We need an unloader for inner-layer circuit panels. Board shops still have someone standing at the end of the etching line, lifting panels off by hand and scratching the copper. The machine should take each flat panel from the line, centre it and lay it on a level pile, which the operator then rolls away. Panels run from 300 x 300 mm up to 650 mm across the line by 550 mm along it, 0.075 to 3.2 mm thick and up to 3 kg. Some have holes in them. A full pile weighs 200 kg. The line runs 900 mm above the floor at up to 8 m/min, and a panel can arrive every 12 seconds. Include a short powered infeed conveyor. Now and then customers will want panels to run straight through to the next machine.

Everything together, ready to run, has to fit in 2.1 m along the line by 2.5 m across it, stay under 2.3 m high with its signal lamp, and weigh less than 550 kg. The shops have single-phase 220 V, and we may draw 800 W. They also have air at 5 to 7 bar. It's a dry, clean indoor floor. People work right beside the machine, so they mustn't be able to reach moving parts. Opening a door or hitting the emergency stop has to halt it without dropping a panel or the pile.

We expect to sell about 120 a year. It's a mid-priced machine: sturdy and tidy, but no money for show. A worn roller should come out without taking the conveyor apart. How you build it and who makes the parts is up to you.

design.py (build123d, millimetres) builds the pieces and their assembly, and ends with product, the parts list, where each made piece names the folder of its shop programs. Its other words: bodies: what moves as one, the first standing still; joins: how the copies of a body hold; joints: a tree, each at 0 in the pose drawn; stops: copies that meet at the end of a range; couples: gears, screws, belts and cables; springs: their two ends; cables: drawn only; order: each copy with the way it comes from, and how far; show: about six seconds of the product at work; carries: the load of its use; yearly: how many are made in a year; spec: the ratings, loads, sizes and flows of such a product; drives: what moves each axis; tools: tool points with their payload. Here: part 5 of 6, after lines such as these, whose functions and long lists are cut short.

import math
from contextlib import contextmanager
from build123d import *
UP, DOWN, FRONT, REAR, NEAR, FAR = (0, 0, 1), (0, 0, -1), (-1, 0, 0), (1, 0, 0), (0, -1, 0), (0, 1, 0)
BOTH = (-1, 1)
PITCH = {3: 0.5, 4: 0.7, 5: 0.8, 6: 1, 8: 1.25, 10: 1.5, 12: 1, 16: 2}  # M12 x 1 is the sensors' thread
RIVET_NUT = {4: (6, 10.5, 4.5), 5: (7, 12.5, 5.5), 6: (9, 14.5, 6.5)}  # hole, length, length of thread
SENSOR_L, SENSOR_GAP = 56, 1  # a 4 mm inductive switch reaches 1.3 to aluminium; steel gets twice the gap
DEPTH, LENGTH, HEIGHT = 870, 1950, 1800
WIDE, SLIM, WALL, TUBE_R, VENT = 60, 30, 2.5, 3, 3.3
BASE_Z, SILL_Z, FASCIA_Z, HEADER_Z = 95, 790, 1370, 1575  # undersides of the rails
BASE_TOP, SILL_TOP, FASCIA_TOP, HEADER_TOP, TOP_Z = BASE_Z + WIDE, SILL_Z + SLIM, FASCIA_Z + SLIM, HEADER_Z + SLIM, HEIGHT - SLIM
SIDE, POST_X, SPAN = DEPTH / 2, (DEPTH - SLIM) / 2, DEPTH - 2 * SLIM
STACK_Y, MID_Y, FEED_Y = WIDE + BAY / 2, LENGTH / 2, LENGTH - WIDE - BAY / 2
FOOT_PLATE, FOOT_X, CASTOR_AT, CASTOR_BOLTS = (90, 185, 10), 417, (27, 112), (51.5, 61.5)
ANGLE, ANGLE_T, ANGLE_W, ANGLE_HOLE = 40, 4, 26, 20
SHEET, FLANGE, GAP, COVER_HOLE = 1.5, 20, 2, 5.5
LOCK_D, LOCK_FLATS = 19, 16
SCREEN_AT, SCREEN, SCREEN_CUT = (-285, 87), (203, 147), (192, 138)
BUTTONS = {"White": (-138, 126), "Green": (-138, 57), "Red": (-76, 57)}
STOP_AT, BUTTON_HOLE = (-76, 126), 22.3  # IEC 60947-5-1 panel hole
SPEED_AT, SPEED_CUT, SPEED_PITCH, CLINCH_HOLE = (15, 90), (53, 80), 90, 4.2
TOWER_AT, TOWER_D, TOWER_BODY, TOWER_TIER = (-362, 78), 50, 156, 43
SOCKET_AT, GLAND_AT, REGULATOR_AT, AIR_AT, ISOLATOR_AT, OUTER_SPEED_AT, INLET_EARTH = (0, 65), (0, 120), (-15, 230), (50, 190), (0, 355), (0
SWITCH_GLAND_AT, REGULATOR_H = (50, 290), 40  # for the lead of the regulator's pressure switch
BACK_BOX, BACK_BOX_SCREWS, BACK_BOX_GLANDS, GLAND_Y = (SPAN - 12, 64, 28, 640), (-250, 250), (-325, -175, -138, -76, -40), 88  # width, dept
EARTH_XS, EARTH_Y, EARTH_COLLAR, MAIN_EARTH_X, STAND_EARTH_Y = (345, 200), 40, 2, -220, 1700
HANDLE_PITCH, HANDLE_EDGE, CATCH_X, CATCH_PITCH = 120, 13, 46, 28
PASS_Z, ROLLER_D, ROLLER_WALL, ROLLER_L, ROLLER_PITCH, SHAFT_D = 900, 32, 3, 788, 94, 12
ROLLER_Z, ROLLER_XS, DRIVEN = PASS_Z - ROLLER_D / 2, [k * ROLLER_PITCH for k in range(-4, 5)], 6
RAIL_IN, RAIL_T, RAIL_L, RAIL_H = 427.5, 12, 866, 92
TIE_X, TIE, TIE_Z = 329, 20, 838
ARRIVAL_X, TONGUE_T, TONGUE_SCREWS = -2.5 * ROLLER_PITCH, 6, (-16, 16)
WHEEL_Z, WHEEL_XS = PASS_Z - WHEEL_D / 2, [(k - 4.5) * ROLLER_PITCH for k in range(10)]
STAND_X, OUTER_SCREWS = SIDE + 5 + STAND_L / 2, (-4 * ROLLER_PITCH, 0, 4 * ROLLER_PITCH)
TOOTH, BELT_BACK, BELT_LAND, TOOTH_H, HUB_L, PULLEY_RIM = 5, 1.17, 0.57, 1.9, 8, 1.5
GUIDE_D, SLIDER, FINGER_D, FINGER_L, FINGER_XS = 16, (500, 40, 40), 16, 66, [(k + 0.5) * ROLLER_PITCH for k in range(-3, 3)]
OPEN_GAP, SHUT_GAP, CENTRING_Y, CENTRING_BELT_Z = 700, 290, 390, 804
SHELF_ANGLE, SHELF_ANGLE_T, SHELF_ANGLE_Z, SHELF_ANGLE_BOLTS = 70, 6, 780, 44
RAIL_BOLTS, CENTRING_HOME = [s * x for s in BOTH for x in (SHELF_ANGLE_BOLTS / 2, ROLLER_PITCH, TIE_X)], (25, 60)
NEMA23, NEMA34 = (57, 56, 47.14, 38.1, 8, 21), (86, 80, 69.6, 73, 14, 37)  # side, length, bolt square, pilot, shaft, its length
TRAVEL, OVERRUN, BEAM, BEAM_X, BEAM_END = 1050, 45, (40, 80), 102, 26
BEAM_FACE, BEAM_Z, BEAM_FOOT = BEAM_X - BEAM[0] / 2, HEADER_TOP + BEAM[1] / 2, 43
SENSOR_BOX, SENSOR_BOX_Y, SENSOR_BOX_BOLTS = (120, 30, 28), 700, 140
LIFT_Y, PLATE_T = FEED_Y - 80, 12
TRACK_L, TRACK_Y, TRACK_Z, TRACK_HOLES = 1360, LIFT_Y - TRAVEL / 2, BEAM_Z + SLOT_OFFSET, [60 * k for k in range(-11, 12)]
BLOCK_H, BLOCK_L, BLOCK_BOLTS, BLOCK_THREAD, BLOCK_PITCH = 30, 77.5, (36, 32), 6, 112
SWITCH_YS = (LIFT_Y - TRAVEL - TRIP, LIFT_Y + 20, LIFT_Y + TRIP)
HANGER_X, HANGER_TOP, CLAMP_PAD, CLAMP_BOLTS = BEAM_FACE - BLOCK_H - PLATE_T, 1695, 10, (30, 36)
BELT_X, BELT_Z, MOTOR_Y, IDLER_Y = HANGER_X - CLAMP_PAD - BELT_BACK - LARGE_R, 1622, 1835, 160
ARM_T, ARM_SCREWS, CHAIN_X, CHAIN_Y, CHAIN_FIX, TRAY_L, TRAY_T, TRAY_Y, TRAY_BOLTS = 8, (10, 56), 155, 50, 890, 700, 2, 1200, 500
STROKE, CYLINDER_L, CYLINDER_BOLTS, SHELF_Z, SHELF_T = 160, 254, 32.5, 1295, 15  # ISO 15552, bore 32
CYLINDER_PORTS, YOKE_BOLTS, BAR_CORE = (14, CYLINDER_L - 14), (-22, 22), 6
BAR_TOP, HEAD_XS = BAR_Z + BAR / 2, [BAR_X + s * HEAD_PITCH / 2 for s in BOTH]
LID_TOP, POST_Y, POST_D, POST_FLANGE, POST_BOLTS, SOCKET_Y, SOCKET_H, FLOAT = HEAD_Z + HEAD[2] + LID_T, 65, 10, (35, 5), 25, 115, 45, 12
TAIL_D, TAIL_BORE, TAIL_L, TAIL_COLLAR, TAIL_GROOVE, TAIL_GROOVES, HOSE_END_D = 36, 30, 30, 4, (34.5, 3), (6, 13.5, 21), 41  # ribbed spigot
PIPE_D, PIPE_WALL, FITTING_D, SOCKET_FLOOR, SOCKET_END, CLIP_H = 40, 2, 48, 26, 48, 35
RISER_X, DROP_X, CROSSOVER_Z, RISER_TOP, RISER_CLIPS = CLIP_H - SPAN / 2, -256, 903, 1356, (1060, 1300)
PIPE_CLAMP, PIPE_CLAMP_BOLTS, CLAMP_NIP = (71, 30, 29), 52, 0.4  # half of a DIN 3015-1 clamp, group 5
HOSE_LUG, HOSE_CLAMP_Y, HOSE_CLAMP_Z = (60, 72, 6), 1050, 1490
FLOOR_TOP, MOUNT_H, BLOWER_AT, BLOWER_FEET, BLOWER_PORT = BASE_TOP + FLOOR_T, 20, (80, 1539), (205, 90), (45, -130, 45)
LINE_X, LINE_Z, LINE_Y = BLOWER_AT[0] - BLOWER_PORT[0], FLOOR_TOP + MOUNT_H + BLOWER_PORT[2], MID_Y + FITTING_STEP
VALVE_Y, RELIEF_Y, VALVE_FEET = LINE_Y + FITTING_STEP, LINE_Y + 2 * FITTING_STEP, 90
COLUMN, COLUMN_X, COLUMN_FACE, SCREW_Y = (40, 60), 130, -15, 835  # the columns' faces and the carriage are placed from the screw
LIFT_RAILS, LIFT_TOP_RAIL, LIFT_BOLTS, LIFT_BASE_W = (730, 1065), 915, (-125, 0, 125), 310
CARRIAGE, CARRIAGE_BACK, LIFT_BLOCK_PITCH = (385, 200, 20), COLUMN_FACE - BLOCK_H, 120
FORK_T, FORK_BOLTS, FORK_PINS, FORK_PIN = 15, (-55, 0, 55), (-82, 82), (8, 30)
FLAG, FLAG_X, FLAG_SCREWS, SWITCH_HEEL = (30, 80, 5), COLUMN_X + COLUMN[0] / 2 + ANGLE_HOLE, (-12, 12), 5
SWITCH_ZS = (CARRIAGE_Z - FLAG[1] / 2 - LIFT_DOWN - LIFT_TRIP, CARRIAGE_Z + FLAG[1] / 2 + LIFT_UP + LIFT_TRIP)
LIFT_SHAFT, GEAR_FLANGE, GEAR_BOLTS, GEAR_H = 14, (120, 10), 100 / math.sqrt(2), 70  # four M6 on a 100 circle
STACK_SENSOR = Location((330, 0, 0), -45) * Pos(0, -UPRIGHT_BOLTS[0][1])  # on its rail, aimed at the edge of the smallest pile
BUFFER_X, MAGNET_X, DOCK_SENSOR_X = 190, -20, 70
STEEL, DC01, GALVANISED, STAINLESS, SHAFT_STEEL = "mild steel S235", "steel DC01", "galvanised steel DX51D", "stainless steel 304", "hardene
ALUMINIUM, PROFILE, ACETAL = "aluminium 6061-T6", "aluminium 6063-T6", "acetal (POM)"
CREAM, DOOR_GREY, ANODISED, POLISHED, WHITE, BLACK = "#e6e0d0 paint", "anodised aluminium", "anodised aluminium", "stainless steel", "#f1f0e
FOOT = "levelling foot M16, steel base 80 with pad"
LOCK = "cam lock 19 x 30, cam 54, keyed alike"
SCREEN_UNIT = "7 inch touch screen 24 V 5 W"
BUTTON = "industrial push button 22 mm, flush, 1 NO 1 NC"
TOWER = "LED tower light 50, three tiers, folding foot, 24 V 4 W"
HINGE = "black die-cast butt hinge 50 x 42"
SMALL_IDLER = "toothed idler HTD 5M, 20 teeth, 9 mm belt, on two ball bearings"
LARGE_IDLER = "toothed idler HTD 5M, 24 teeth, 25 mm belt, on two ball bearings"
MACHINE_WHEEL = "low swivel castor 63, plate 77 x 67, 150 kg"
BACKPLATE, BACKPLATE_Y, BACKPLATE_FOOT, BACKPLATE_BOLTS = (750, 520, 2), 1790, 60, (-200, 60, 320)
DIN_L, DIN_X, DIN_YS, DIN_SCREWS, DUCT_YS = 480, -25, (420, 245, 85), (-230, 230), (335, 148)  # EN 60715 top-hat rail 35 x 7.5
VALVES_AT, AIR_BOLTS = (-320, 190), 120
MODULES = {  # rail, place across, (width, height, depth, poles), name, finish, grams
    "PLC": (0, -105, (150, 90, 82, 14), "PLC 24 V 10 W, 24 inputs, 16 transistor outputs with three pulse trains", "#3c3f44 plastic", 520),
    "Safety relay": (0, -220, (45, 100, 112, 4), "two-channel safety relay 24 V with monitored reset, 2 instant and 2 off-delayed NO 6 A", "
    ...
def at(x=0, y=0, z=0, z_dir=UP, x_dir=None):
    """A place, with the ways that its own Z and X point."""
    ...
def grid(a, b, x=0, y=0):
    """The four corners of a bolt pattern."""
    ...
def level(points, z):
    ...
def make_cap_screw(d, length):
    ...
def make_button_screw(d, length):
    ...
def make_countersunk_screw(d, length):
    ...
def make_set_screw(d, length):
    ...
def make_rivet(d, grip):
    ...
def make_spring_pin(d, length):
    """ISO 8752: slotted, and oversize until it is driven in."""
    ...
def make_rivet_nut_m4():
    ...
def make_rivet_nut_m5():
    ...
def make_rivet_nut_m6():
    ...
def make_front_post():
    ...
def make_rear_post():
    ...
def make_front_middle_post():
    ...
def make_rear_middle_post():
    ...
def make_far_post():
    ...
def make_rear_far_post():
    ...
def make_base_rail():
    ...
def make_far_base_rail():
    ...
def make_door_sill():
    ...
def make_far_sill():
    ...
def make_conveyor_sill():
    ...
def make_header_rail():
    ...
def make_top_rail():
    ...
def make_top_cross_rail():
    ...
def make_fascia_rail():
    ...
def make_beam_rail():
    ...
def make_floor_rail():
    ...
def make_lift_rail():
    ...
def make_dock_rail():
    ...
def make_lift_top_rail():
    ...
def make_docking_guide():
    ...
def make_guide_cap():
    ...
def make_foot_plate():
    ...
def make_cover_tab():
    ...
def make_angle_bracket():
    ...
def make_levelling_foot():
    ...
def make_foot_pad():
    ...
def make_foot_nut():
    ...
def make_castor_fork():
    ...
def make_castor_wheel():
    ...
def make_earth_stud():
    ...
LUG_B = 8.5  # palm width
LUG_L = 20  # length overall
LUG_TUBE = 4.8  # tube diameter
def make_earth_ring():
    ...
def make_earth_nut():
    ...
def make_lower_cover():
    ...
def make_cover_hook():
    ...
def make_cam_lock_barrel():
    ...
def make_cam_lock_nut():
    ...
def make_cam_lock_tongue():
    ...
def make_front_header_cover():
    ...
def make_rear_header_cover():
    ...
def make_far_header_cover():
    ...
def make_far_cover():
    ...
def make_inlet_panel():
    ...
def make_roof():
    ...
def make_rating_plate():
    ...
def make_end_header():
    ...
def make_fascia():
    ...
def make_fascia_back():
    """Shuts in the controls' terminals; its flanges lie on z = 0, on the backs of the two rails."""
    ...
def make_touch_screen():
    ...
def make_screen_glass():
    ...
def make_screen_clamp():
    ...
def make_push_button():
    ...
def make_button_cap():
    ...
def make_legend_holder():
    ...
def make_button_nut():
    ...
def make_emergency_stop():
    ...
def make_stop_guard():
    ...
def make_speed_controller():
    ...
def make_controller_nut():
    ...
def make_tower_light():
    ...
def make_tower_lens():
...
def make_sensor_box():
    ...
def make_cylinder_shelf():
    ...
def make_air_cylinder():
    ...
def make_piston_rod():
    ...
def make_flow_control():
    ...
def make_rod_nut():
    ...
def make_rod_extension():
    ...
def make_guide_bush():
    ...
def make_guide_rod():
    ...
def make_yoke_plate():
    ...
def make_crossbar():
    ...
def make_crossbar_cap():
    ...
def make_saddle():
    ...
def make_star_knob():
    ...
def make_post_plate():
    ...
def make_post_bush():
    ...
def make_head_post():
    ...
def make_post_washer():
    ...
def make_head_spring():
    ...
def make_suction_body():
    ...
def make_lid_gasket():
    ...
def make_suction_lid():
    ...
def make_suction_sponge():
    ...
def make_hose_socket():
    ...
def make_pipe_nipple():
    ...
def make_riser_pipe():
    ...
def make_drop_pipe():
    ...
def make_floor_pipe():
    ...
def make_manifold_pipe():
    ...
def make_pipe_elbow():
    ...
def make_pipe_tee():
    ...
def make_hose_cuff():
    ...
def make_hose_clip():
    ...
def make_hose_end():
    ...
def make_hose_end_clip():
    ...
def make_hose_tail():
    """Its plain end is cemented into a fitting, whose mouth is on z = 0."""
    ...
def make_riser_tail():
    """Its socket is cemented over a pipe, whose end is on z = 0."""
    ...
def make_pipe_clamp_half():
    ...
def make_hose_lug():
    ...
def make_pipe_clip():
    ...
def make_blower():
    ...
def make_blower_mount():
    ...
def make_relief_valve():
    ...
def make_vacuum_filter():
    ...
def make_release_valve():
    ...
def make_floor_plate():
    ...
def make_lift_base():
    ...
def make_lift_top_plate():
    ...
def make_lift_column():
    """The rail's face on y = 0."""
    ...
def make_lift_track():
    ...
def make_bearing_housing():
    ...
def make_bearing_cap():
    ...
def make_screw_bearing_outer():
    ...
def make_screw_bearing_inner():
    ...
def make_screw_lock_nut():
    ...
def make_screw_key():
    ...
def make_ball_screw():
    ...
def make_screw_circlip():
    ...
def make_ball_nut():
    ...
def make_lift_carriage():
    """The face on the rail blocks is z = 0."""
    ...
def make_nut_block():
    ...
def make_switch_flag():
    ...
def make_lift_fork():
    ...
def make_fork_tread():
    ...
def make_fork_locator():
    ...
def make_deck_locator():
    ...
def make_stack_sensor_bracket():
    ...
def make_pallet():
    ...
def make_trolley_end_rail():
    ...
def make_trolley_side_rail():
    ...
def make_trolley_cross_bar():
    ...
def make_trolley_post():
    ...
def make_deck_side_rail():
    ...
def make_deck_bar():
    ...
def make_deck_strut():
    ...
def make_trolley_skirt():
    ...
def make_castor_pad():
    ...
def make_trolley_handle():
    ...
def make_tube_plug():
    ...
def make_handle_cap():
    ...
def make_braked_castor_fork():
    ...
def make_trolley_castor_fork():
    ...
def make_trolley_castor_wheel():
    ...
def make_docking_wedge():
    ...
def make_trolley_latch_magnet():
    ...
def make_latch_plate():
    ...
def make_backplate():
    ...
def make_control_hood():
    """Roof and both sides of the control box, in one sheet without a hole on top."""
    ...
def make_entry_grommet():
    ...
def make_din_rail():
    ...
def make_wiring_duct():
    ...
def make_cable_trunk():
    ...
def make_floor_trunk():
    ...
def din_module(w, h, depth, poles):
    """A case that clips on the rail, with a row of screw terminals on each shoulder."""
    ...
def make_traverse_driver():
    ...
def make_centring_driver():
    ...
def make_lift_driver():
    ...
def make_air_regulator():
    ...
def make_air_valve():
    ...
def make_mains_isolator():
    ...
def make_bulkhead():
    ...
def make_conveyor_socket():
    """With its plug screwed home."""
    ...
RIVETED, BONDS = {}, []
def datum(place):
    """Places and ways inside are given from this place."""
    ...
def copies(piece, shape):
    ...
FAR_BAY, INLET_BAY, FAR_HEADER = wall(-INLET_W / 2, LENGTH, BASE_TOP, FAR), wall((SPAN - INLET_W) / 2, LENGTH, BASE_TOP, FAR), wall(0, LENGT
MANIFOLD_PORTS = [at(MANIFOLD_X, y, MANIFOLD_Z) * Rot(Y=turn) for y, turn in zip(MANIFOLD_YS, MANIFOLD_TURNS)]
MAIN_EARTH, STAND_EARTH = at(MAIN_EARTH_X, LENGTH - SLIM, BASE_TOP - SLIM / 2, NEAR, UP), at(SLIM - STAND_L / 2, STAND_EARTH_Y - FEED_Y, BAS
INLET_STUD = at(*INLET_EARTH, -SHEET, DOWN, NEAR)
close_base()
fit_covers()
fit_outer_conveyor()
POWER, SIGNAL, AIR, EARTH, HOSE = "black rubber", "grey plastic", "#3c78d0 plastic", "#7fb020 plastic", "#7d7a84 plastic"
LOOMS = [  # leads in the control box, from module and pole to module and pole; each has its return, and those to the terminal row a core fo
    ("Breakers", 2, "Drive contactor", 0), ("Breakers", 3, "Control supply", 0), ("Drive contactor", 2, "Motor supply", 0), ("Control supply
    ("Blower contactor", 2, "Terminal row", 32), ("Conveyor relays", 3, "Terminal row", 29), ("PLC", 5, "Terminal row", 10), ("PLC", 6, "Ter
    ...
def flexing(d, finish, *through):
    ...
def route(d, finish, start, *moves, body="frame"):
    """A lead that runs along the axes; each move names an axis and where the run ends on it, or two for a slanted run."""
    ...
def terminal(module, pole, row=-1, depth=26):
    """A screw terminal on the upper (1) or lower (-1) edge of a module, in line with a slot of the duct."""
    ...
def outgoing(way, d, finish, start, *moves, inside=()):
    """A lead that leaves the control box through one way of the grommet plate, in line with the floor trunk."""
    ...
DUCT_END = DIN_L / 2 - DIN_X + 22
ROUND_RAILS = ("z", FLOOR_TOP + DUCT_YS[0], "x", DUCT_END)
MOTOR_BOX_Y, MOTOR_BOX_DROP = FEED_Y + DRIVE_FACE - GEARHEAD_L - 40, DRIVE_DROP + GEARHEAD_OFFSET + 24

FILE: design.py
def lay_hoses():
    stubs = [("traverse", (Pos(0, LIFT_Y) * port * Pos(0, 0, -SOCKET_END - TAIL_COLLAR - TAIL_L)).position) for port in MANIFOLD_PORTS]
    mouth = LID_TOP + SOCKET_H + TAIL_L
    clamp = [("frame", (PIPE_CLAMP[2] - SPAN / 2, HOSE_CLAMP_Y + s * PIPE_CLAMP[1] / 2, HOSE_CLAMP_Z), FAR) for s in BOTH]
    flexing(PIPE_D, HOSE, (*stubs[0], DOWN), ("traverse", (-95, 1260, 1385), (0.7, -0.7, -1)),
            ("rear head", (80, 1260, 1270), (0.7, 1, -0.7)), ("rear head", (HEAD_XS[1], FEED_Y - SOCKET_Y, mouth), DOWN))
    flexing(PIPE_D, HOSE, (*stubs[1], -MANIFOLD_PORTS[1].z_axis.direction), ("traverse", (5, 1630, 1420), (-0.1, 0.5, -1)),
            ("front head", (-115, 1635, 1235), (-0.8, -0.6, -0.5)), ("front head", (HEAD_XS[0], FEED_Y + SOCKET_Y, mouth), DOWN))
    flexing(PIPE_D, HOSE, ("frame", (RISER_X, MID_Y, RISER_TOP + TAIL_COLLAR + TAIL_L), UP), *clamp,
            ("frame", (-375, 1220, 1325), (1.2, 0.8, -1)), (*stubs[2], UP))


def wire_header():
    """Eight leads and two tubes run from the floor trunk up the rear middle post, and spread through the header."""
    def trunk(k):
        return "y", MID_Y + (-18, -9, 9, 18)[k // 2], "x", (396, 386)[k % 2], "z", 1755 - 10 * k

    def to_fascia(gland, y):
        return "y", GLAND_Y, "x", BACK_BOX_GLANDS[gland], "z", FASCIA_TOP + y

    valve = (-VALVES_AT[0], BACKPLATE_Y + 62, FLOOR_TOP + VALVES_AT[1])
    box_x, chain_z, arm_z = BEAM_FACE + BEAM[0] + SENSOR_BOX[2], HEADER_TOP + 14, HANGER_TOP + ARM_T + 12
    outgoing(0, 6, SIGNAL, terminal("PLC", 13), *trunk(0), *to_fascia(0, SCREEN_AT[1] - 44), "y", 44, inside=ROUND_RAILS)
    outgoing(12, 6, SIGNAL, terminal("Terminal row", 8), *trunk(1), *to_fascia(1, BUTTONS["Green"][1]), "x", BUTTONS["Green"][0], "y", 50)
    outgoing(1, 6, SIGNAL, terminal("Safety relay", 1, depth=33), "y", MID_Y, "x", 396, "z", 1695, *to_fascia(2, BUTTONS["White"][1]), "y", 50, inside=ROUND_RAILS)
    outgoing(2, 6, SIGNAL, terminal("Safety relay", 1), *trunk(2), *to_fascia(3, STOP_AT[1]), "y", 50, inside=ROUND_RAILS)
    outgoing(13, 8, POWER, terminal("Terminal row", 28), *trunk(3), *to_fascia(4, SPEED_AT[1]), "x", SPEED_AT[0] - (SPEED_CUT[0] - 1) / 2)
    outgoing(14, 8, POWER, terminal("Traverse driver", 1, depth=70), *trunk(4), "y", MOTOR_Y, "x", 170, "z", 1555, "x", BELT_X + NEMA34[0] / 2)
    outgoing(15, 5, SIGNAL, terminal("Traverse driver", 1, depth=85), *trunk(5), "y", MOTOR_Y - 15, "x", 185, "z", 1567, "x", BELT_X + NEMA34[0] / 2)
    outgoing(16, 8, SIGNAL, terminal("Terminal row", 10), *trunk(6)[:-1], TRACK_Z, "x", 300, "y", SENSOR_BOX_Y + 45, "x", box_x)
    for k, s in enumerate(BOTH):
        outgoing(27 + k, 6, AIR, (*valve[:2], valve[2] + 20 * s), "y", MID_Y + 18 * k, "x", 386, "z", chain_z - 3.5 + 7 * k,
                 "y", 830 - 10 * k, "x", CHAIN_X + 8 - 8 * k, "y", CHAIN_FIX - 15, inside=("y", valve[1] + 30 + 10 * k))
        route(6, AIR, (CHAIN_X + 8 - 8 * k, LIFT_Y + CHAIN_Y - 15, arm_z), "y", LIFT_Y - 60 + 12 * k, "x", -36.5, "z", SHELF_Z + SHELF_T + CYLINDER_PORTS[k], "y", LIFT_Y - 20, body="traverse")
    (xa, za), (xb, _) = BUTTONS["Green"], BUTTONS["Red"]
    route(3, SIGNAL, (xa + 5, 50, FASCIA_TOP + za - 5), "y", 70, "x", xb, "y", 50)
    route(4, SIGNAL, (box_x, SENSOR_BOX_Y - 45, TRACK_Z), "x", 230, "z", 1764, "y", TOWER_AT[1], "x", TOWER_AT[0], "z", HEIGHT + SHEET - 12)
    for k, y in enumerate(SWITCH_YS):
        route(4, SIGNAL, (BEAM_FACE - BLOCK_H + SENSOR_GAP + SENSOR_L, y, HEADER_TOP - ANGLE_HOLE), "x", 200 + 8 * k, "y", SENSOR_BOX_Y + (-27, 9, -9)[k], "z", TRACK_Z, "x", box_x)
    route(4, SIGNAL, (CHAIN_X - 10, SENSOR_BOX_Y + 27, TRACK_Z - SENSOR_BOX[1] / 2), "z", chain_z, "y", CHAIN_FIX - 15)
    reeds = [SHELF_Z + SHELF_T + z for z in (CYLINDER_L - 42, CYLINDER_L - 54, 48)]
    route(4, SIGNAL, (CHAIN_X - 10, LIFT_Y + CHAIN_Y - 15, arm_z), "y", LIFT_Y - 10, "x", -50, "y", LIFT_Y + 45, "z", reeds[0], "y", LIFT_Y + 8, "x", -25, body="traverse")
    route(3, SIGNAL, (-25, LIFT_Y + 8, reeds[1]), "x", -40, "z", reeds[2], "x", -25, body="traverse")
    flexing(15, BLACK, ("frame", (CHAIN_X, CHAIN_FIX + 15, chain_z), FAR), ("traverse", (CHAIN_X, LIFT_Y + 120, chain_z), FAR),
            ("traverse", (CHAIN_X, LIFT_Y + 168, chain_z + 48), UP), ("traverse", (CHAIN_X, LIFT_Y + 120, arm_z), NEAR), ("traverse", (CHAIN_X, LIFT_Y + CHAIN_Y + 15, arm_z), NEAR))

def wire_base():
    """Sensors and mains motors end on the terminal row, each motor's earth core on an earth terminal."""
    behind, column, under = BACKPLATE_Y - 70, SCREW_Y + COLUMN_FACE + COLUMN[1] + 8, TIE_Z - 50
    outgoing(17, 6, POWER, terminal("Centring driver", 1, depth=60), "y", column + 72, "x", COLUMN_X, "z", 680, "x", 0, "y", FEED_Y - CENTRING_Y, "z", SHELF_ANGLE_Z - NEMA23[1])
    outgoing(8, 7, POWER, terminal("Terminal row", 30), "y", MOTOR_BOX_Y - 16, "x", ROLLER_XS[DRIVEN] + 60, "z", ROLLER_Z - MOTOR_BOX_DROP)
    outgoing(29, 8, POWER, terminal("Terminal row", 32), "y", behind, "z", 470, "x", BLOWER_AT[0], "y", BLOWER_AT[1] - 45, "z", FLOOR_TOP + MOUNT_H + 235)
    for way, d, finish, depth, y in ((18, 8, POWER, 100, 170), (21, 5, SIGNAL, 115, 145)):
        outgoing(way, d, finish, terminal("Lift driver", 1, depth=depth), "y", SCREW_Y + y, "z", BASE_TOP - (GEAR_H + GEAR_FLANGE[1]) / 2, "x", 60)
    for k, z in enumerate(SWITCH_ZS):
        outgoing(24 + k, 4, SIGNAL, terminal("Terminal row", 12 + k), "y", column, "x", FLAG_X, "z", z, "y", SCREW_Y + CARRIAGE_BACK + FLAG[2] + 2 * SENSOR_GAP + SENSOR_L)
    outgoing(26, 5, SIGNAL, terminal("Terminal row", 14), "y", 1105, "z", 350, "x", LINE_X, "y", VALVE_Y, "z", LINE_Z + 96)
    outgoing(23, 4, SIGNAL, terminal("Terminal row", 15), "y", 1105, "z", 370, "x", LINE_X, "y", RELIEF_Y, "z", LINE_Z + 115)
    outgoing(9, 4, SIGNAL, terminal("Terminal row", 16), "y", 900, "z", BASE_Z + WIDE / 2, "y", 775, "x", DOCK_SENSOR_X, "y", LIFT_RAILS[0] + 21)
    outgoing(6, 4, SIGNAL, terminal("Terminal row", 17), "y", 706, "x", MAGNET_X, "z", BASE_Z + WIDE / 2 + 15)
    tail, rise = ((at(0, LIFT_TOP_RAIL, PASS_Z) * STACK_SENSOR * Pos(0, back)).position for back in (SENSOR_L - 30, 80))
    outgoing(10, 4, SIGNAL, terminal("Terminal row", 18), "y", rise.Y, "x", rise.X, "z", rise.Z, "xy", (tail.X, tail.Y))
    outgoing(22, 4, SIGNAL, terminal("Terminal row", 19), "y", behind, "x", TIE_X, "z", under, "y", FEED_Y, "z", TIE_Z - 20)
    outgoing(20, 4, SIGNAL, terminal("Terminal row", 20), "y", behind, "z", 660, "x", -TIE_X, "z", under, "y", FEED_Y, "x", ARRIVAL_X, "z", TIE_Z - 20)
    outgoing(11, 4, SIGNAL, terminal("Terminal row", 21), "y", behind, "z", 666, "x", -CENTRING_HOME[0], "z", 720, "y", FEED_Y + RAIL_IN - CENTRING_HOME[1],
             "z", TIE_Z - SLIDER[1] / 2 - SENSOR_GAP - SENSOR_L)
    catch_z, rail_back = SILL_TOP + 12, LIFT_TOP_RAIL + WIDE / 2 + 6
    for k, s in enumerate(BOTH):
        across = ("x", -378) if s < 0 else ()
        outgoing(3 + k, 4, SIGNAL, terminal("Safety relay", 1, depth=39 + 5 * k), "y", rail_back, "x", 378, "z", SILL_Z - 22, *across,
                 "y", STACK_Y + CATCH_X, "z", catch_z, "x", s * (SPAN / 2 - 6), inside=ROUND_RAILS)
        route(3, SIGNAL, (s * SPAN / 2, STACK_Y - CATCH_X + 22, catch_z), "y", STACK_Y + CATCH_X - 22)
    outgoing(5, 4, SIGNAL, terminal("Safety relay", 1, depth=20), "y", behind, "z", 686, "y", 1895, "x", -CATCH_X, "z", catch_z, "y", LENGTH - SLIM - 6, inside=ROUND_RAILS)
    route(3, SIGNAL, (22 - CATCH_X, LENGTH - SLIM, catch_z), "x", CATCH_X - 22)


def on_inlet(spot, depth, across=0):
    return tuple((INLET_BAY * Pos(spot[0] + across, spot[1], depth)).position)


def wire_inlets():
    """The three-core cord, the air with its pressure switch and the outer conveyor's plug, all on the inlet panel."""
    breaker, relay, socket = terminal("Breakers", 0, 1, 40), terminal("Conveyor relays", 2, 1), on_inlet(SOCKET_AT, -14)
    route(9, POWER, on_inlet(GLAND_AT, 24), "y", LENGTH - 88, "z", BASE_TOP + ISOLATOR_AT[1], "y", LENGTH - 52)
    route(8, POWER, on_inlet(ISOLATOR_AT, -42, 7.5), "x", breaker[0], "z", breaker[2] + 26, "y", breaker[1], "z", breaker[2])
    route(6, POWER, relay, "z", relay[2] + 40, "x", socket[0], "z", BASE_TOP + OUTER_SPEED_AT[1] - 10, "y", LENGTH - 95)
    route(7, POWER, on_inlet(OUTER_SPEED_AT, -55, (SPEED_CUT[0] - 1) / 2), "x", 265, "z", socket[2], "x", socket[0], "y", socket[1])
    route(8, POWER, on_inlet(SOCKET_AT, 62), "y", LENGTH + 100, "x", SIDE + 150, "z", BASE_Z - 6, "y", MOTOR_BOX_Y, "x", STAND_X + WHEEL_XS[DRIVEN] + 60, "z", WHEEL_Z - MOTOR_BOX_DROP)
    port, union = (REGULATOR_AT[0], REGULATOR_AT[1] + 20), on_inlet(AIR_AT, 24)
    route(8, AIR, on_inlet(port, 52, 28), "x", union[0], "z", union[2], "y", union[1])
    route(8, AIR, on_inlet(AIR_AT, -10), "y", LENGTH - 45, "z", FLOOR_TOP + VALVES_AT[1] - 60, "x", -VALVES_AT[0] - 50, "y", BACKPLATE_Y + 16, "z", FLOOR_TOP + VALVES_AT[1], "x", -VALVES_AT[0] - 22)
    switch, gland, way = on_inlet((REGULATOR_AT[0], REGULATOR_AT[1] + REGULATOR_H), 52, 22), on_inlet(SWITCH_GLAND_AT, 0), terminal("Terminal row", 11)
    route(6, SIGNAL, switch, "z", gland[2], "x", gland[0], "y", LENGTH - 38, "x", way[0], "z", FLOOR_TOP + 38, "y", way[1], "z", way[2])


def wire_panel():
    """The looms lie in the ducts between the rails, and pass from one duct to the other round their ends."""
    for k, link in enumerate(LOOMS):
        rows = [MODULES[name][0] if name in MODULES else int(name == "Air valve") for name in link[::2]]
        ducts = [row // 2 if row != 1 else min(rows) for row in rows]
        depth = 32 + 4.2 * link[3] if "Air valve" in link else 8 + 4.2 * (k % (5 if 2 in rows else 9))
        start, end = (terminal(name, pole, 1 if row > duct else -1, depth) for name, pole, row, duct in zip(link[::2], link[1::2], rows, ducts))
        change = ("x", DUCT_END, "z", FLOOR_TOP + DUCT_YS[ducts[1]]) if ducts[0] != ducts[1] else ()
        route(4, SIGNAL if {"PLC", "Safety relay"} & set(link) or link[0] == "Control supply" else POWER, start, "z", FLOOR_TOP + DUCT_YS[ducts[0]], *change, "x", end[0], "z", end[2])


def wire_earths():
    """The cord's earth core runs unswitched to the earth terminals, which feed the frame, the inlet panel and the plug; each cover has a lead of its own from its rail."""
    def ring_end(spot):
        return (spot * Pos(LUG_L - LUG_B / 2, 0, EARTH_COLLAR + LUG_TUBE / 2)).position

    main, inlet, stand = ring_end(MAIN_EARTH), ring_end(INLET_BAY * INLET_STUD), ring_end(at(STAND_X, FEED_Y) * STAND_EARTH)
    core, socket, lane = on_inlet(ISOLATOR_AT, -30, 7.5), on_inlet(SOCKET_AT, -14, 6), FLOOR_TOP + 20
    route(4, EARTH, terminal("Terminal row", 0), "z", lane, "y", core[1], "z", core[2], "x", core[0])
    route(4, EARTH, terminal("Terminal row", 1), "z", lane, "y", inlet.Y, "x", inlet.X, "z", inlet.Z)
    route(4, EARTH, terminal("Terminal row", 2), "z", lane, "y", socket[1] - 30, "z", socket[2], "x", socket[0], "y", socket[1])
    route(4, EARTH, terminal("Terminal row", 38), "z", lane, "x", main.X, "y", main.Y, "z", main.Z)
    route(4, EARTH, stand, "z", 640, "x", STAND_X + WHEEL_XS[DRIVEN] + 60, "y", MOTOR_BOX_Y - 10, "z", WHEEL_Z - MOTOR_BOX_DROP)
    for opening, on_rail, on_cover in BONDS:
        end = ring_end(on_cover)
        with datum(opening):
            route(4, EARTH, ring_end(on_rail), "y", end.Y + 22, "z", end.Z, "x", end.X, "y", end.Y)


lay_hoses()
wire_earths()
wire_header()
wire_base()
wire_inlets()
wire_panel()


def made(folder, material, finish, **more):
    return {"folder": folder, "material": material, "finish": finish, **more}


def bought(name, material, finish, grams, **more):
    return {"bought": name, "material": material, "finish": finish, "grams": grams, **more}


def male(d, pitch, z0, z1):
    return {"male": True, "d": d, "pitch": pitch, "from": [0, 0, z0], "to": [0, 0, z1]}


def female(d, start, way, depth, pitch=None):
    return {"male": False, "d": d, "pitch": pitch or PITCH[d], "from": list(start), "to": list(Vector(start) + Vector(way) * depth)}


def rivet_nut_thread(d):
    return female(d, (0, 0, -RIVET_NUT[d][1]), UP, RIVET_NUT[d][2])


def block_threads():
    return [female(5, p, DOWN, BLOCK_THREAD) for p in level(grid(*BLOCK_BOLTS), BLOCK_H)]


def hub_threads(belt, bore):
    return [female(5, (x * bore / 2, y * bore / 2, HUB_L / 2 - hub_end(belt)), (x, y, 0), max(12 - bore / 2, 7)) for x, y, _ in (REAR, NEAR)]


if __name__ == "__main__":
    assembly = Compound(children=[
        *copies("Rivet nut M4", make_rivet_nut_m4()),  # Rivet nut M4
        *copies("Rivet nut M5", make_rivet_nut_m5()),  # Rivet nut M5
        *copies("Rivet nut M6", make_rivet_nut_m6()),  # Rivet nut M6
        *copies("Front post", make_front_post()),  # Front post
        *copies("Rear post", make_rear_post()),  # Rear post
        *copies("Front middle post", make_front_middle_post()),  # Front middle post
        *copies("Rear middle post", make_rear_middle_post()),  # Rear middle post
        *copies("Far post", make_far_post()),  # Far post
        *copies("Rear far post", make_rear_far_post()),  # Rear far post
        *copies("Base rail", make_base_rail()),  # Base rail
        *copies("Far base rail", make_far_base_rail()),  # Far base rail
        *copies("Door sill", make_door_sill()),  # Door sill
        *copies("Far sill", make_far_sill()),  # Far sill
        *copies("Conveyor sill", make_conveyor_sill()),  # Conveyor sill
        *copies("Header rail", make_header_rail()),  # Header rail
        *copies("Top rail", make_top_rail()),  # Top rail
        *copies("Top cross rail", make_top_cross_rail()),  # Top cross rail
        *copies("Fascia rail", make_fascia_rail()),  # Fascia rail
        *copies("Beam rail", make_beam_rail()),  # Beam rail
        *copies("Floor rail", make_floor_rail()),  # Floor rail
        *copies("Lift rail", make_lift_rail()),  # Lift rail
        *copies("Dock rail", make_dock_rail()),  # Dock rail
        *copies("Lift top rail", make_lift_top_rail()),  # Lift top rail
        *copies("Docking guide", make_docking_guide()),  # Docking guide
        *copies("Guide cap", make_guide_cap()),  # Guide cap
        *copies("Foot plate", make_foot_plate()),  # Foot plate
        *copies("Cover tab", make_cover_tab()),  # Cover tab
        *copies("Angle bracket", make_angle_bracket()),  # Angle bracket
        *copies("Levelling foot", make_levelling_foot()),  # Levelling foot
        *copies("Foot pad", make_foot_pad()),  # Foot pad
        *copies("Foot nut", make_foot_nut()),  # Foot nut
        *copies("Castor fork", make_castor_fork()),  # Castor fork
        *copies("Castor wheel", make_castor_wheel()),  # Castor wheel
        *copies("Earth stud", make_earth_stud()),  # Earth stud
        *copies("Earth ring", make_earth_ring()),  # Earth ring
        *copies("Earth nut", make_earth_nut()),  # Earth nut
        *copies("Lower cover", make_lower_cover()),  # Lower cover
        *copies("Cover hook", make_cover_hook()),  # Cover hook
        *copies("Cam lock barrel", make_cam_lock_barrel()),  # Cam lock barrel
        *copies("Cam lock nut", make_cam_lock_nut()),  # Cam lock nut
        *copies("Cam lock tongue", make_cam_lock_tongue()),  # Cam lock tongue
        *copies("Front header cover", make_front_header_cover()),  # Front header cover
        *copies("Rear header cover", make_rear_header_cover()),  # Rear header cover
        *copies("Far header cover", make_far_header_cover()),  # Far header cover
        *copies("Far cover", make_far_cover()),  # Far cover
        *copies("Inlet panel", make_inlet_panel()),  # Inlet panel
        *copies("Roof", make_roof()),  # Roof
        *copies("Rating plate", make_rating_plate()),  # Rating plate
        *copies("End header", make_end_header()),  # End header
        *copies("Fascia", make_fascia()),  # Fascia
        *copies("Fascia back", make_fascia_back()),  # Fascia back
        *copies("Touch screen", make_touch_screen()),  # Touch screen
        *copies("Screen glass", make_screen_glass()),  # Screen glass
        *copies("Screen clamp", make_screen_clamp()),  # Screen clamp
        *copies("Push button", make_push_button()),  # Push button
        *copies("White cap", make_button_cap()),  # White cap
        *copies("Green cap", make_button_cap()),  # Green cap
        *copies("Red cap", make_button_cap()),  # Red cap
        *copies("Legend holder", make_legend_holder()),  # Legend holder
        *copies("Button nut", make_button_nut()),  # Button nut
        *copies("Emergency stop", make_emergency_stop()),  # Emergency stop
        *copies("Stop guard", make_stop_guard()),  # Stop guard
        *copies("Speed controller", make_speed_controller()),  # Speed controller
        *copies("Controller nut", make_controller_nut()),  # Controller nut
        *copies("Tower light", make_tower_light()),  # Tower light
        *copies("Green lens", make_tower_lens()),  # Green lens
        *copies("Amber lens", make_tower_lens()),  # Amber lens
        *copies("Red lens", make_tower_lens()),  # Red lens
        *copies("Tower disc", make_tower_disc()),  # Tower disc
        *copies("Panel nut", make_panel_nut()),  # Panel nut
        *copies("Hinge stile", make_hinge_stile()),  # Hinge stile
        *copies("Handle stile", make_handle_stile()),  # Handle stile
        *copies("Side door rail", make_side_door_rail()),  # Side door rail
        *copies("End door rail", make_end_door_rail()),  # End door rail
        *copies("Corner key", make_corner_key()),  # Corner key
        *copies("Side pane", make_side_pane()),  # Side pane
        *copies("End pane", make_end_pane()),  # End pane
        *copies("Hinge frame leaf", make_hinge_frame_leaf()),  # Hinge frame leaf
        *copies("Hinge door leaf", make_hinge_door_leaf()),  # Hinge door leaf
        *copies("Door handle", make_door_handle()),  # Door handle
        *copies("Door catch", make_door_catch()),  # Door catch
        *copies("Door strike", make_door_strike()),  # Door strike
        *copies("Roller pulley", make_roller_pulley()),  # Roller pulley
        *copies("Centring pulley", make_centring_pulley()),  # Centring pulley
        *copies("Traverse pulley", make_traverse_pulley()),  # Traverse pulley
        *copies("Centring idler", make_centring_idler()),  # Centring idler
        *copies("Centring idler axle", make_centring_idler_axle()),  # Centring idler axle
        *copies("Traverse idler", make_traverse_idler()),  # Traverse idler
        *copies("Traverse idler axle", make_traverse_idler_axle()),  # Traverse idler axle
        *copies("Roller drive belt", make_roller_drive_belt()),  # Roller drive belt
        *copies("Centring belt", make_centring_belt()),  # Centring belt
        *copies("Traverse belt", make_traverse_belt()),  # Traverse belt
        *copies("Round belt", make_round_belt()),  # Round belt
        *copies("Traverse motor", make_traverse_motor()),  # Traverse motor
        *copies("Traverse motor shaft", make_traverse_motor_shaft()),  # Traverse motor shaft
        *copies("Centring motor", make_centring_motor()),  # Centring motor
        *copies("Centring motor shaft", make_centring_motor_shaft()),  # Centring motor shaft
        *copies("Conveyor motor", make_conveyor_motor()),  # Conveyor motor
        *copies("Conveyor motor shaft", make_conveyor_motor_shaft()),  # Conveyor motor shaft
        *copies("Lift motor", make_lift_motor()),  # Lift motor
        *copies("Lift motor shaft", make_lift_motor_shaft()),  # Lift motor shaft
        *copies("Photo sensor", make_sensor()),  # Photo sensor
        *copies("Stack sensor", make_sensor()),  # Stack sensor
        *copies("Home switch", make_sensor()),  # Home switch
        *copies("Limit switch", make_sensor()),  # Limit switch
        *copies("Sensor bracket", make_sensor_bracket()),  # Sensor bracket
        *copies("Sensor nut", make_sensor_nut()),  # Sensor nut
        *copies("Rubber buffer", make_rubber_buffer()),  # Rubber buffer
        *copies("Blower nut", make_blower_nut()),  # Blower nut
        *copies("Roller bearing outer", make_roller_bearing_outer()),  # Roller bearing outer
        *copies("Roller bearing inner", make_roller_bearing_inner()),  # Roller bearing inner
        *copies("Roller shaft", make_roller_shaft()),  # Roller shaft
        *copies("Roller circlip", make_roller_circlip()),  # Roller circlip
        *copies("Short spacer", make_short_spacer()),  # Short spacer
        *copies("Long spacer", make_long_spacer()),  # Long spacer
        *copies("Roller sleeve", make_roller_sleeve()),  # Roller sleeve
        *copies("Roller collar", make_roller_collar()),  # Roller collar
        *copies("Belt collar", make_belt_collar()),  # Belt collar
        *copies("Near rail", make_near_rail()),  # Near rail
        *copies("Far rail", make_far_rail()),  # Far rail
        *copies("Tie bar", make_tie_bar()),  # Tie bar
        *copies("Panel stop", make_panel_stop()),  # Panel stop
        *copies("Stop post", make_stop_post()),  # Stop post
        *copies("Sensor tongue", make_sensor_tongue()),  # Sensor tongue
        *copies("Drive plate", make_drive_plate()),  # Drive plate
        *copies("Pulley guard", make_pulley_guard()),  # Pulley guard
        *copies("Pulley hood", make_pulley_hood()),  # Pulley hood
        *copies("Outer pulley hood", make_outer_pulley_hood()),  # Outer pulley hood
        *copies("Belt guard", make_belt_guard()),  # Belt guard
        *copies("Outer belt guard", make_outer_belt_guard()),  # Outer belt guard
        *copies("Drive spacer", make_drive_spacer()),  # Drive spacer
        *copies("Bridge strip", make_bridge_strip()),  # Bridge strip
        *copies("Strip bracket", make_strip_bracket()),  # Strip bracket
        *copies("Centring shaft", make_centring_shaft()),  # Centring shaft
        *copies("Slider bush", make_slider_bush()),  # Slider bush
        *copies("Clapper bar", make_clapper_bar()),  # Clapper bar
        *copies("Clapper pin", make_clapper_pin()),  # Clapper pin
        *copies("Belt dog", make_belt_dog()),  # Belt dog
        *copies("Centring belt clamp", make_centring_belt_clamp()),  # Centring belt clamp
        *copies("Centring motor angle", make_centring_motor_angle()),  # Centring motor angle
        *copies("Centring idler angle", make_centring_idler_angle()),  # Centring idler angle
        *copies("Idler nut", make_idler_nut()),  # Idler nut
        *copies("Idler washer", make_idler_washer()),  # Idler washer
        *copies("Yellow wheel", make_yellow_wheel()),  # Yellow wheel
        *copies("Outer rail", make_outer_rail()),  # Outer rail
        *copies("Rail washer", make_rail_washer()),  # Rail washer
        *copies("Wedge washer", make_rail_washer()),  # Wedge washer
        *copies("Stand post", make_stand_post()),  # Stand post
        *copies("Stand top rail", make_stand_top_rail()),  # Stand top rail
        *copies("Stand cross rail", make_stand_cross_rail()),  # Stand cross rail
        *copies("Stand foot plate", make_stand_foot_plate()),  # Stand foot plate
        *copies("Stand lug", make_stand_lug()),  # Stand lug
        *copies("Stand end cover", make_stand_end_cover()),  # Stand end cover
        *copies("Beam", make_beam()),  # Beam
        *copies("Slot nut", make_slot_nut()),  # Slot nut
        *copies("Nut strip", make_nut_strip()),  # Nut strip
        *copies("Profile rail", make_profile_rail()),  # Profile rail
        *copies("Rail block", make_rail_block()),  # Rail block
        *copies("Block washer", make_block_washer()),  # Block washer
        *copies("Stop block", make_stop_block()),  # Stop block
        *copies("Motor plate", make_motor_plate()),  # Motor plate
        *copies("Jack block", make_jack_block()),  # Jack block
        *copies("Idler plate", make_idler_plate()),  # Idler plate
        *copies("Hanger plate", make_hanger_plate()),  # Hanger plate
        *copies("Clamp pad", make_clamp_pad()),  # Clamp pad
        *copies("Traverse belt clamp", make_traverse_belt_clamp()),  # Traverse belt clamp
        *copies("Service arm", make_service_arm()),  # Service arm
        *copies("Chain tray", make_chain_tray()),  # Chain tray
        *copies("Chain end", make_chain_end()),  # Chain end
        *copies("Sensor box", make_sensor_box()),  # Sensor box
        *copies("Cylinder shelf", make_cylinder_shelf()),  # Cylinder shelf
        *copies("Air cylinder", make_air_cylinder()),  # Air cylinder
        *copies("Piston rod", make_piston_rod()),  # Piston rod
        *copies("Flow control", make_flow_control()),  # Flow control
        *copies("Rod nut", make_rod_nut()),  # Rod nut
        *copies("Rod extension", make_rod_extension()),  # Rod extension
        *copies("Guide bush", make_guide_bush()),  # Guide bush
        *copies("Guide rod", make_guide_rod()),  # Guide rod
        *copies("Yoke plate", make_yoke_plate()),  # Yoke plate
        *copies("Crossbar", make_crossbar()),  # Crossbar
        *copies("Crossbar cap", make_crossbar_cap()),  # Crossbar cap
        *copies("Saddle", make_saddle()),  # Saddle
        *copies("Star knob", make_star_knob()),  # Star knob
        *copies("Post plate", make_post_plate()),  # Post plate
        *copies("Post bush", make_post_bush()),  # Post bush
        *copies("Head post", make_head_post()),  # Head post
        *copies("Post washer", make_post_washer()),  # Post washer
        *copies("Keeper washer", make_post_washer()),  # Keeper washer
        *copies("Head spring", make_head_spring()),  # Head spring
        *copies("Suction body", make_suction_body()),  # Suction body
        *copies("Lid gasket", make_lid_gasket()),  # Lid gasket
        *copies("Suction lid", make_suction_lid()),  # Suction lid
        *copies("Suction sponge", make_suction_sponge()),  # Suction sponge
        *copies("Hose socket", make_hose_socket()),  # Hose socket
        *copies("Pipe nipple", make_pipe_nipple()),  # Pipe nipple
        *copies("Riser pipe", make_riser_pipe()),  # Riser pipe
        *copies("Drop pipe", make_drop_pipe()),  # Drop pipe
        *copies("Floor pipe", make_floor_pipe()),  # Floor pipe
        *copies("Manifold pipe", make_manifold_pipe()),  # Manifold pipe
        *copies("Pipe elbow", make_pipe_elbow()),  # Pipe elbow
        *copies("Pipe tee", make_pipe_tee()),  # Pipe tee
        *copies("Hose cuff", make_hose_cuff()),  # Hose cuff
        *copies("Hose clip", make_hose_clip()),  # Hose clip
        *copies("Hose end", make_hose_end()),  # Hose end
        *copies("Hose end clip", make_hose_end_clip()),  # Hose end clip
        *copies("Hose tail", make_hose_tail()),  # Hose tail
        *copies("Riser tail", make_riser_tail()),  # Riser tail
        *copies("Pipe clamp half", make_pipe_clamp_half()),  # Pipe clamp half
        *copies("Hose lug", make_hose_lug()),  # Hose lug
        *copies("Pipe clip", make_pipe_clip()),  # Pipe clip
        *copies("Blower", make_blower()),  # Blower
        *copies("Blower mount", make_blower_mount()),  # Blower mount
        *copies("Relief valve", make_relief_valve()),  # Relief valve
        *copies("Vacuum filter", make_vacuum_filter()),  # Vacuum filter
        *copies("Release valve", make_release_valve()),  # Release valve
        *copies("Floor plate", make_floor_plate()),  # Floor plate
        *copies("Lift base", make_lift_base()),  # Lift base
        *copies("Lift top plate", make_lift_top_plate()),  # Lift top plate
        *copies("Lift column", make_lift_column()),  # Lift column
        *copies("Lift track", make_lift_track()),  # Lift track
        *copies("Lift block", make_rail_block()),  # Lift block
        *copies("Bearing housing", make_bearing_housing()),  # Bearing housing
        *copies("Bearing cap", make_bearing_cap()),  # Bearing cap
        *copies("Thrust bearing outer", make_screw_bearing_outer()),  # Thrust bearing outer
        *copies("Top bearing outer", make_screw_bearing_outer()),  # Top bearing outer
        *copies("Thrust bearing inner", make_screw_bearing_inner()),  # Thrust bearing inner
        *copies("Top bearing inner", make_screw_bearing_inner()),  # Top bearing inner
        *copies("Screw lock nut", make_screw_lock_nut()),  # Screw lock nut
        *copies("Screw key", make_screw_key()),  # Screw key
        *copies("Ball screw", make_ball_screw()),  # Ball screw
        *copies("Screw circlip", make_screw_circlip()),  # Screw circlip
        *copies("Ball nut", make_ball_nut()),  # Ball nut
        *copies("Lift carriage", make_lift_carriage()),  # Lift carriage
        *copies("Nut block", make_nut_block()),  # Nut block
        *copies("Switch flag", make_switch_flag()),  # Switch flag
        *copies("Lift fork", make_lift_fork()),  # Lift fork
        *copies("Fork tread", make_fork_tread()),  # Fork tread
        *copies("Fork pin", make_spring_pin(*FORK_PIN)),  # Fork pin
        *copies("Fork locator", make_fork_locator()),  # Fork locator
        *copies("Deck locator", make_deck_locator()),  # Deck locator
        *copies("Stack sensor bracket", make_stack_sensor_bracket()),  # Stack sensor bracket
        *copies("Pallet", make_pallet()),  # Pallet
        *copies("Trolley end rail", make_trolley_end_rail()),  # Trolley end rail
        *copies("Trolley side rail", make_trolley_side_rail()),  # Trolley side rail
        *copies("Trolley cross bar", make_trolley_cross_bar()),  # Trolley cross bar
        *copies("Trolley post", make_trolley_post()),  # Trolley post
        *copies("Deck side rail", make_deck_side_rail()),  # Deck side rail
        *copies("Deck bar", make_deck_bar()),  # Deck bar
        *copies("Deck strut", make_deck_strut()),  # Deck strut
        *copies("Trolley skirt", make_trolley_skirt()),  # Trolley skirt
        *copies("Castor pad", make_castor_pad()),  # Castor pad
        *copies("Trolley handle", make_trolley_handle()),  # Trolley handle
        *copies("Tube plug", make_tube_plug()),  # Tube plug
        *copies("Handle cap", make_handle_cap()),  # Handle cap
        *copies("Braked castor fork", make_braked_castor_fork()),  # Braked castor fork
        *copies("Trolley castor fork", make_trolley_castor_fork()),  # Trolley castor fork
        *copies("Braked castor wheel", make_trolley_castor_wheel()),  # Braked castor wheel
        *copies("Trolley castor wheel", make_trolley_castor_wheel()),  # Trolley castor wheel
        *copies("Docking wedge", make_docking_wedge()),  # Docking wedge
        *copies("Trolley latch magnet", make_trolley_latch_magnet()),  # Trolley latch magnet
        *copies("Latch plate", make_latch_plate()),  # Latch plate
        *copies("Backplate", make_backplate()),  # Backplate
        *copies("Control hood", make_control_hood()),  # Control hood
        *copies("Entry grommet", make_entry_grommet()),  # Entry grommet
        *copies("DIN rail", make_din_rail()),  # DIN rail
        *copies("Wiring duct", make_wiring_duct()),  # Wiring duct
        *copies("Cable trunk", make_cable_trunk()),  # Cable trunk
        *copies("Floor trunk", make_floor_trunk()),  # Floor trunk
        *copies("Traverse driver", make_traverse_driver()),  # Traverse driver
        *copies("Centring driver", make_centring_driver()),  # Centring driver
        *copies("Lift driver", make_lift_driver()),  # Lift driver

        *copies("Air regulator", make_air_regulator()),  # Air regulator
        *copies("Air valve", make_air_valve()),  # Air valve
        *copies("Mains isolator", make_mains_isolator()),  # Mains isolator
        *copies("Cable gland", make_bulkhead()),  # Cable gland
        *copies("Air inlet", make_bulkhead()),  # Air inlet
        *copies("Conveyor socket", make_conveyor_socket()),  # Conveyor socket
        *copies("Button screw M3x8", make_button_screw(3, 8)),  # Button screw M3x8
        *copies("Button screw M4x6", make_button_screw(4, 6)),  # Button screw M4x6
        *copies("Button screw M4x8", make_button_screw(4, 8)),  # Button screw M4x8
        *copies("Button screw M4x10", make_button_screw(4, 10)),  # Button screw M4x10
        *copies("Button screw M4x10, thread lock", make_button_screw(4, 10)),  # Button screw M4x10, thread lock
        *copies("Button screw M4x12", make_button_screw(4, 12)),  # Button screw M4x12
        *copies("Button screw M4x12, thread lock", make_button_screw(4, 12)),  # Button screw M4x12, thread lock
        *copies("Button screw M4x16", make_button_screw(4, 16)),  # Button screw M4x16
        *copies("Button screw M4x16, thread lock", make_button_screw(4, 16)),  # Button screw M4x16, thread lock
        *copies("Button screw M6x10", make_button_screw(6, 10)),  # Button screw M6x10
        *copies("Cap screw M4x10, thread lock", make_cap_screw(4, 10)),  # Cap screw M4x10, thread lock
        *copies("Cap screw M4x12, thread lock", make_cap_screw(4, 12)),  # Cap screw M4x12, thread lock
        *copies("Cap screw M4x16, thread lock", make_cap_screw(4, 16)),  # Cap screw M4x16, thread lock
        *copies("Cap screw M4x25, thread lock", make_cap_screw(4, 25)),  # Cap screw M4x25, thread lock
        *copies("Cap screw M5x10, thread lock", make_cap_screw(5, 10)),  # Cap screw M5x10, thread lock
        *copies("Cap screw M5x12, thread lock", make_cap_screw(5, 12)),  # Cap screw M5x12, thread lock
        *copies("Cap screw M5x18", make_cap_screw(5, 18)),  # Cap screw M5x18
        *copies("Cap screw M5x18, thread lock", make_cap_screw(5, 18)),  # Cap screw M5x18, thread lock
        *copies("Cap screw M5x20, thread lock", make_cap_screw(5, 20)),  # Cap screw M5x20, thread lock
        *copies("Cap screw M5x25, thread lock", make_cap_screw(5, 25)),  # Cap screw M5x25, thread lock
        *copies("Cap screw M5x30, thread lock", make_cap_screw(5, 30)),  # Cap screw M5x30, thread lock
        *copies("Cap screw M5x50, thread lock", make_cap_screw(5, 50)),  # Cap screw M5x50, thread lock
        *copies("Cap screw M6x12", make_cap_screw(6, 12)),  # Cap screw M6x12
        *copies("Cap screw M6x12, thread lock", make_cap_screw(6, 12)),  # Cap screw M6x12, thread lock
        *copies("Cap screw M6x16", make_cap_screw(6, 16)),  # Cap screw M6x16
        *copies("Cap screw M6x20", make_cap_screw(6, 20)),  # Cap screw M6x20
        *copies("Cap screw M6x20, thread lock", make_cap_screw(6, 20)),  # Cap screw M6x20, thread lock
        *copies("Cap screw M6x25, thread lock", make_cap_screw(6, 25)),  # Cap screw M6x25, thread lock
        *copies("Cap screw M6x30, thread lock", make_cap_screw(6, 30)),  # Cap screw M6x30, thread lock
        *copies("Cap screw M6x40, thread lock", make_cap_screw(6, 40)),  # Cap screw M6x40, thread lock
        *copies("Cap screw M6x45", make_cap_screw(6, 45)),  # Cap screw M6x45
        *copies("Cap screw M6x45, thread lock", make_cap_screw(6, 45)),  # Cap screw M6x45, thread lock
        *copies("Cap screw M6x50, thread lock", make_cap_screw(6, 50)),  # Cap screw M6x50, thread lock
        *copies("Cap screw M6x55, thread lock", make_cap_screw(6, 55)),  # Cap screw M6x55, thread lock
        *copies("Cap screw M6x70, thread lock", make_cap_screw(6, 70)),  # Cap screw M6x70, thread lock
        *copies("Cap screw M6x80, thread lock", make_cap_screw(6, 80)),  # Cap screw M6x80, thread lock
        *copies("Cap screw M8x12, thread lock", make_cap_screw(8, 12)),  # Cap screw M8x12, thread lock
        *copies("Cap screw M8x25, thread lock", make_cap_screw(8, 25)),  # Cap screw M8x25, thread lock
        *copies("Cap screw M8x35, thread lock", make_cap_screw(8, 35)),  # Cap screw M8x35, thread lock
        *copies("Cap screw M8x45, thread lock", make_cap_screw(8, 45)),  # Cap screw M8x45, thread lock
        *copies("Cap screw M10x30, thread lock", make_cap_screw(10, 30)),  # Cap screw M10x30, thread lock
        *copies("Cap screw M10x35, thread lock", make_cap_screw(10, 35)),  # Cap screw M10x35, thread lock
        *copies("Countersunk screw M5x12, thread lock", make_countersunk_screw(5, 12)),  # Countersunk screw M5x12, thread lock
        *copies("Countersunk screw M5x20, thread lock", make_countersunk_screw(5, 20)),  # Countersunk screw M5x20, thread lock
        *copies("Rivet 3x3", make_rivet(3, 3)),  # Rivet 3x3
        *copies("Set screw M5x6, thread lock", make_set_screw(5, 6)),  # Set screw M5x6, thread lock
        *copies("Set screw M5x10, thread lock", make_set_screw(5, 10)),  # Set screw M5x10, thread lock
        *copies("PLC", din_module(*MODULES["PLC"][2])),  # PLC
        *copies("Safety relay", din_module(*MODULES["Safety relay"][2])),  # Safety relay
        *copies("Blower contactor", din_module(*MODULES["Blower contactor"][2])),  # Blower contactor
        *copies("Conveyor relays", din_module(*MODULES["Conveyor relays"][2])),  # Conveyor relays
        *copies("Breakers", din_module(*MODULES["Breakers"][2])),  # Breakers
        *copies("Drive contactor", din_module(*MODULES["Drive contactor"][2])),  # Drive contactor
        *copies("Control supply", din_module(*MODULES["Control supply"][2])),  # Control supply
        *copies("Motor supply", din_module(*MODULES["Motor supply"][2])),  # Motor supply
        *copies("Terminal row", din_module(*MODULES["Terminal row"][2])),  # Terminal row
    ])

product = {
    "name": "Horizontal PCB unloader with suction gantry",
    "yearly": 120,
    "pieces": {
        "Rivet nut M4": bought("blind rivet nut M4, small countersunk head, sheet 0.5-3, steel", "steel", "zinc steel", 1.1, threads=[rivet_nut_thread(4)]),
        "Rivet nut M5": bought("blind rivet nut M5, small countersunk head, sheet 0.5-3, steel", "steel", "zinc steel", 1.6, threads=[rivet_nut_thread(5)]),
        "Rivet nut M6": bought("blind rivet nut M6, small countersunk head, sheet 0.5-3, steel", "steel", "zinc steel", 3.4, threads=[rivet_nut_thread(6)]),
        "Front post": made("front_post", STEEL, CREAM),
        "Rear post": made("rear_post", STEEL, CREAM),
        "Front middle post": made("front_middle_post", STEEL, CREAM),
        "Rear middle post": made("rear_middle_post", STEEL, CREAM),
        "Far post": made("far_post", STEEL, CREAM),
        "Rear far post": made("rear_far_post", STEEL, CREAM),
        "Base rail": made("base_rail", STEEL, CREAM),
        "Far base rail": made("far_base_rail", STEEL, CREAM),
        "Door sill": made("door_sill", STEEL, CREAM),
        "Far sill": made("far_sill", STEEL, CREAM),
        "Conveyor sill": made("conveyor_sill", STEEL, CREAM),
        "Header rail": made("header_rail", STEEL, CREAM),
        "Top rail": made("top_rail", STEEL, CREAM),
        "Top cross rail": made("top_cross_rail", STEEL, CREAM),
        "Fascia rail": made("fascia_rail", STEEL, CREAM),
        "Beam rail": made("beam_rail", STEEL, CREAM),
        "Floor rail": made("floor_rail", STEEL, CREAM),
        "Lift rail": made("lift_rail", STEEL, CREAM),
        "Dock rail": made("dock_rail", STEEL, CREAM),
        "Lift top rail": made("lift_top_rail", STEEL, CREAM),
        "Docking guide": made("docking_guide", STEEL, CREAM),
        "Guide cap": made("guide_cap", STEEL, CREAM),
        "Foot plate": made("foot_plate", STEEL, CREAM, threads=[female(16, (0, 0, FOOT_PLATE[2] / 2), DOWN, FOOT_PLATE[2])]),
        "Cover tab": made("cover_tab", STEEL, CREAM),
        "Angle bracket": made("angle_bracket", PROFILE, ANODISED),
        "Levelling foot": bought(FOOT, "steel", "zinc steel", 520, threads=[male(16, 2, 45, 115)]),
        "Foot pad": bought(FOOT, "polyurethane", "#e0a050 plastic", 35),
        "Foot nut": {"bought": "ISO4032 M16"},
        "Castor fork": bought(MACHINE_WHEEL, "steel", "black paint", 300),
        "Castor wheel": bought(MACHINE_WHEEL, "PA6", BLACK, 85),
        "Earth stud": bought("earthing weld stud M5 x 12 with bare contact collar 12", "steel", "copper", 3.3, threads=[male(5, 0.8, EARTH_COLLAR, 12)]),
        "Earth ring": bought("bare ring terminal 4 mm2, M5", "copper, tinned", "tin", 1.5),
        "Earth nut": {"bought": "ISO7040 M5"},
        "Lower cover": made("lower_cover", DC01, CREAM),
        "Cover hook": made("cover_hook", DC01, CREAM),
        "Cam lock barrel": bought(LOCK, "zinc die-cast", "chrome", 45, threads=[male(LOCK_D, 1, 0, -26)]),
        "Cam lock nut": bought(LOCK, "steel", "zinc steel", 4, threads=[female(LOCK_D, (0, 0, 0), UP, 4, 1)]),
        "Cam lock tongue": bought(LOCK, "steel", "zinc steel", 18),
        "Front header cover": made("front_header_cover", DC01, CREAM),
        "Rear header cover": made("rear_header_cover", DC01, CREAM),
        "Far header cover": made("far_header_cover", DC01, CREAM),
        "Far cover": made("far_cover", DC01, CREAM),
        "Inlet panel": made("inlet_panel", DC01, CREAM),
        "Roof": made("roof", DC01, CREAM),
        "Rating plate": made("rating_plate", "aluminium 5052-H32", "#3a3a3c paint"),
        "End header": made("end_header", DC01, CREAM),
        "Fascia": made("fascia", DC01, CREAM),
        "Fascia back": made("fascia_back", GALVANISED, "zinc steel"),
        "Touch screen": bought(SCREEN_UNIT, "ABS", BLACK, 600),
        "Screen glass": bought(SCREEN_UNIT, "glass", "#4d5866 plastic", 60),
        "Screen clamp": bought(SCREEN_UNIT, "steel", "zinc steel", 60),
        "Push button": bought(BUTTON, "PA6", "chrome", 40, threads=[male(22, 1, 0, -16)]),
        "White cap": bought(BUTTON, "PC", "#dfe3ea plastic", 2),
        "Green cap": bought(BUTTON, "PC", "#0a9a62 plastic", 2),
        "Red cap": bought(BUTTON, "PC", "#cc2238 plastic", 2),
        "Legend holder": bought("legend holder for 22 mm buttons", "ABS", "#38363c plastic", 2),
        "Button nut": bought("ring nut M22 x 1 for panel controls", "PA6", BLACK, 3, threads=[female(22, (0, 0, 0), UP, 6, 1)]),
        "Emergency stop": bought("emergency stop button 22 mm, 2 NC, twist release", "PA6", "#e8412c plastic", 60, threads=[male(22, 1, 0, -16)]),
        "Stop guard": bought("guard collar for a 22 mm emergency stop", "PA6", "#f5c028 plastic", 20),
        "Speed controller": bought("panel speed controller 220 V 40 W for AC gear motors", "ABS", "#2c2a2e plastic", 220),
        "Controller nut": {"bought": "CLINCH M3"},
        "Tower light": bought(TOWER, "ABS", WHITE, 190, threads=[male(20, 1.5, 0, -12)]),
        "Green lens": bought(TOWER, "PC", "#0b7a48 plastic", 30),
        "Amber lens": bought(TOWER, "PC", "#f07c12 plastic", 30),
        "Red lens": bought(TOWER, "PC", "#d81e24 plastic", 30),
        "Tower disc": bought(TOWER, "ABS", WHITE, 5),
        "Panel nut": bought("lock nut M20 x 1.5", "PA6", "grey plastic", 3, threads=[female(20, (0, 0, 0), UP, 6, 1.5)]),
        "Hinge stile": made("hinge_stile", PROFILE, DOOR_GREY),
        "Handle stile": made("handle_stile", PROFILE, DOOR_GREY),
        "Side door rail": made("side_door_rail", PROFILE, DOOR_GREY),
        "End door rail": made("end_door_rail", PROFILE, DOOR_GREY),
        "Corner key": made("corner_key", ALUMINIUM, "aluminium"),
        "Side pane": made("side_pane", "acrylic", "clear"),
        "End pane": made("end_pane", "acrylic", "clear"),
        "Hinge frame leaf": bought(HINGE, "zinc die-cast", "black paint", 32),
        "Hinge door leaf": bought(HINGE, "zinc die-cast", "black paint", 28),
        "Door handle": bought("bridge handle 120, M5 inserts", "PA6", BLACK, 45, threads=[female(5, (0, s * HANDLE_PITCH / 2, 0), UP, 12) for s in BOTH]),
        "Door catch": bought("magnetic door catch 40 N with safety reed contact 24 V", "ABS", BLACK, 25),
        "Door strike": bought("self-adhesive strike plate 36 x 16 for a magnetic catch", "steel", "zinc steel", 4),
        "Roller pulley": bought("timing pulley HTD 5M, 20 teeth, 9 mm belt, bore 12", ALUMINIUM, "aluminium", 30, threads=hub_threads(9, 12)),
        "Centring pulley": bought("timing pulley HTD 5M, 20 teeth, 9 mm belt, bore 8", ALUMINIUM, "aluminium", 33, threads=hub_threads(9, 8)),
        "Traverse pulley": bought("timing pulley HTD 5M, 24 teeth, 25 mm belt, bore 14, keyway", ALUMINIUM, "aluminium", 80, threads=hub_threads(25, 14)),
        "Centring idler": bought(SMALL_IDLER, ALUMINIUM, "aluminium", 30),
        "Centring idler axle": bought(SMALL_IDLER, "steel", "ground steel", 15),
        "Traverse idler": bought(LARGE_IDLER, ALUMINIUM, "aluminium", 85),
        "Traverse idler axle": bought(LARGE_IDLER, "steel", "ground steel", 22),
        "Roller drive belt": bought("timing belt HTD 5M, 9 wide, endless, 350 long", "rubber", "black rubber", 11, flexible=True),
        "Centring belt": bought("timing belt HTD 5M, 9 wide, endless, 1660 long", "rubber", "black rubber", 52, flexible=True),
        "Traverse belt": bought("timing belt HTD 5M, 25 wide, steel cord, endless, 3470 long", "rubber", "black rubber", 380, flexible=True),
        "Round belt": bought("round drive belt 5 mm, polyurethane, welded endless, 305 long", "rubber", "#2f8f58 plastic", 7, flexible=True),
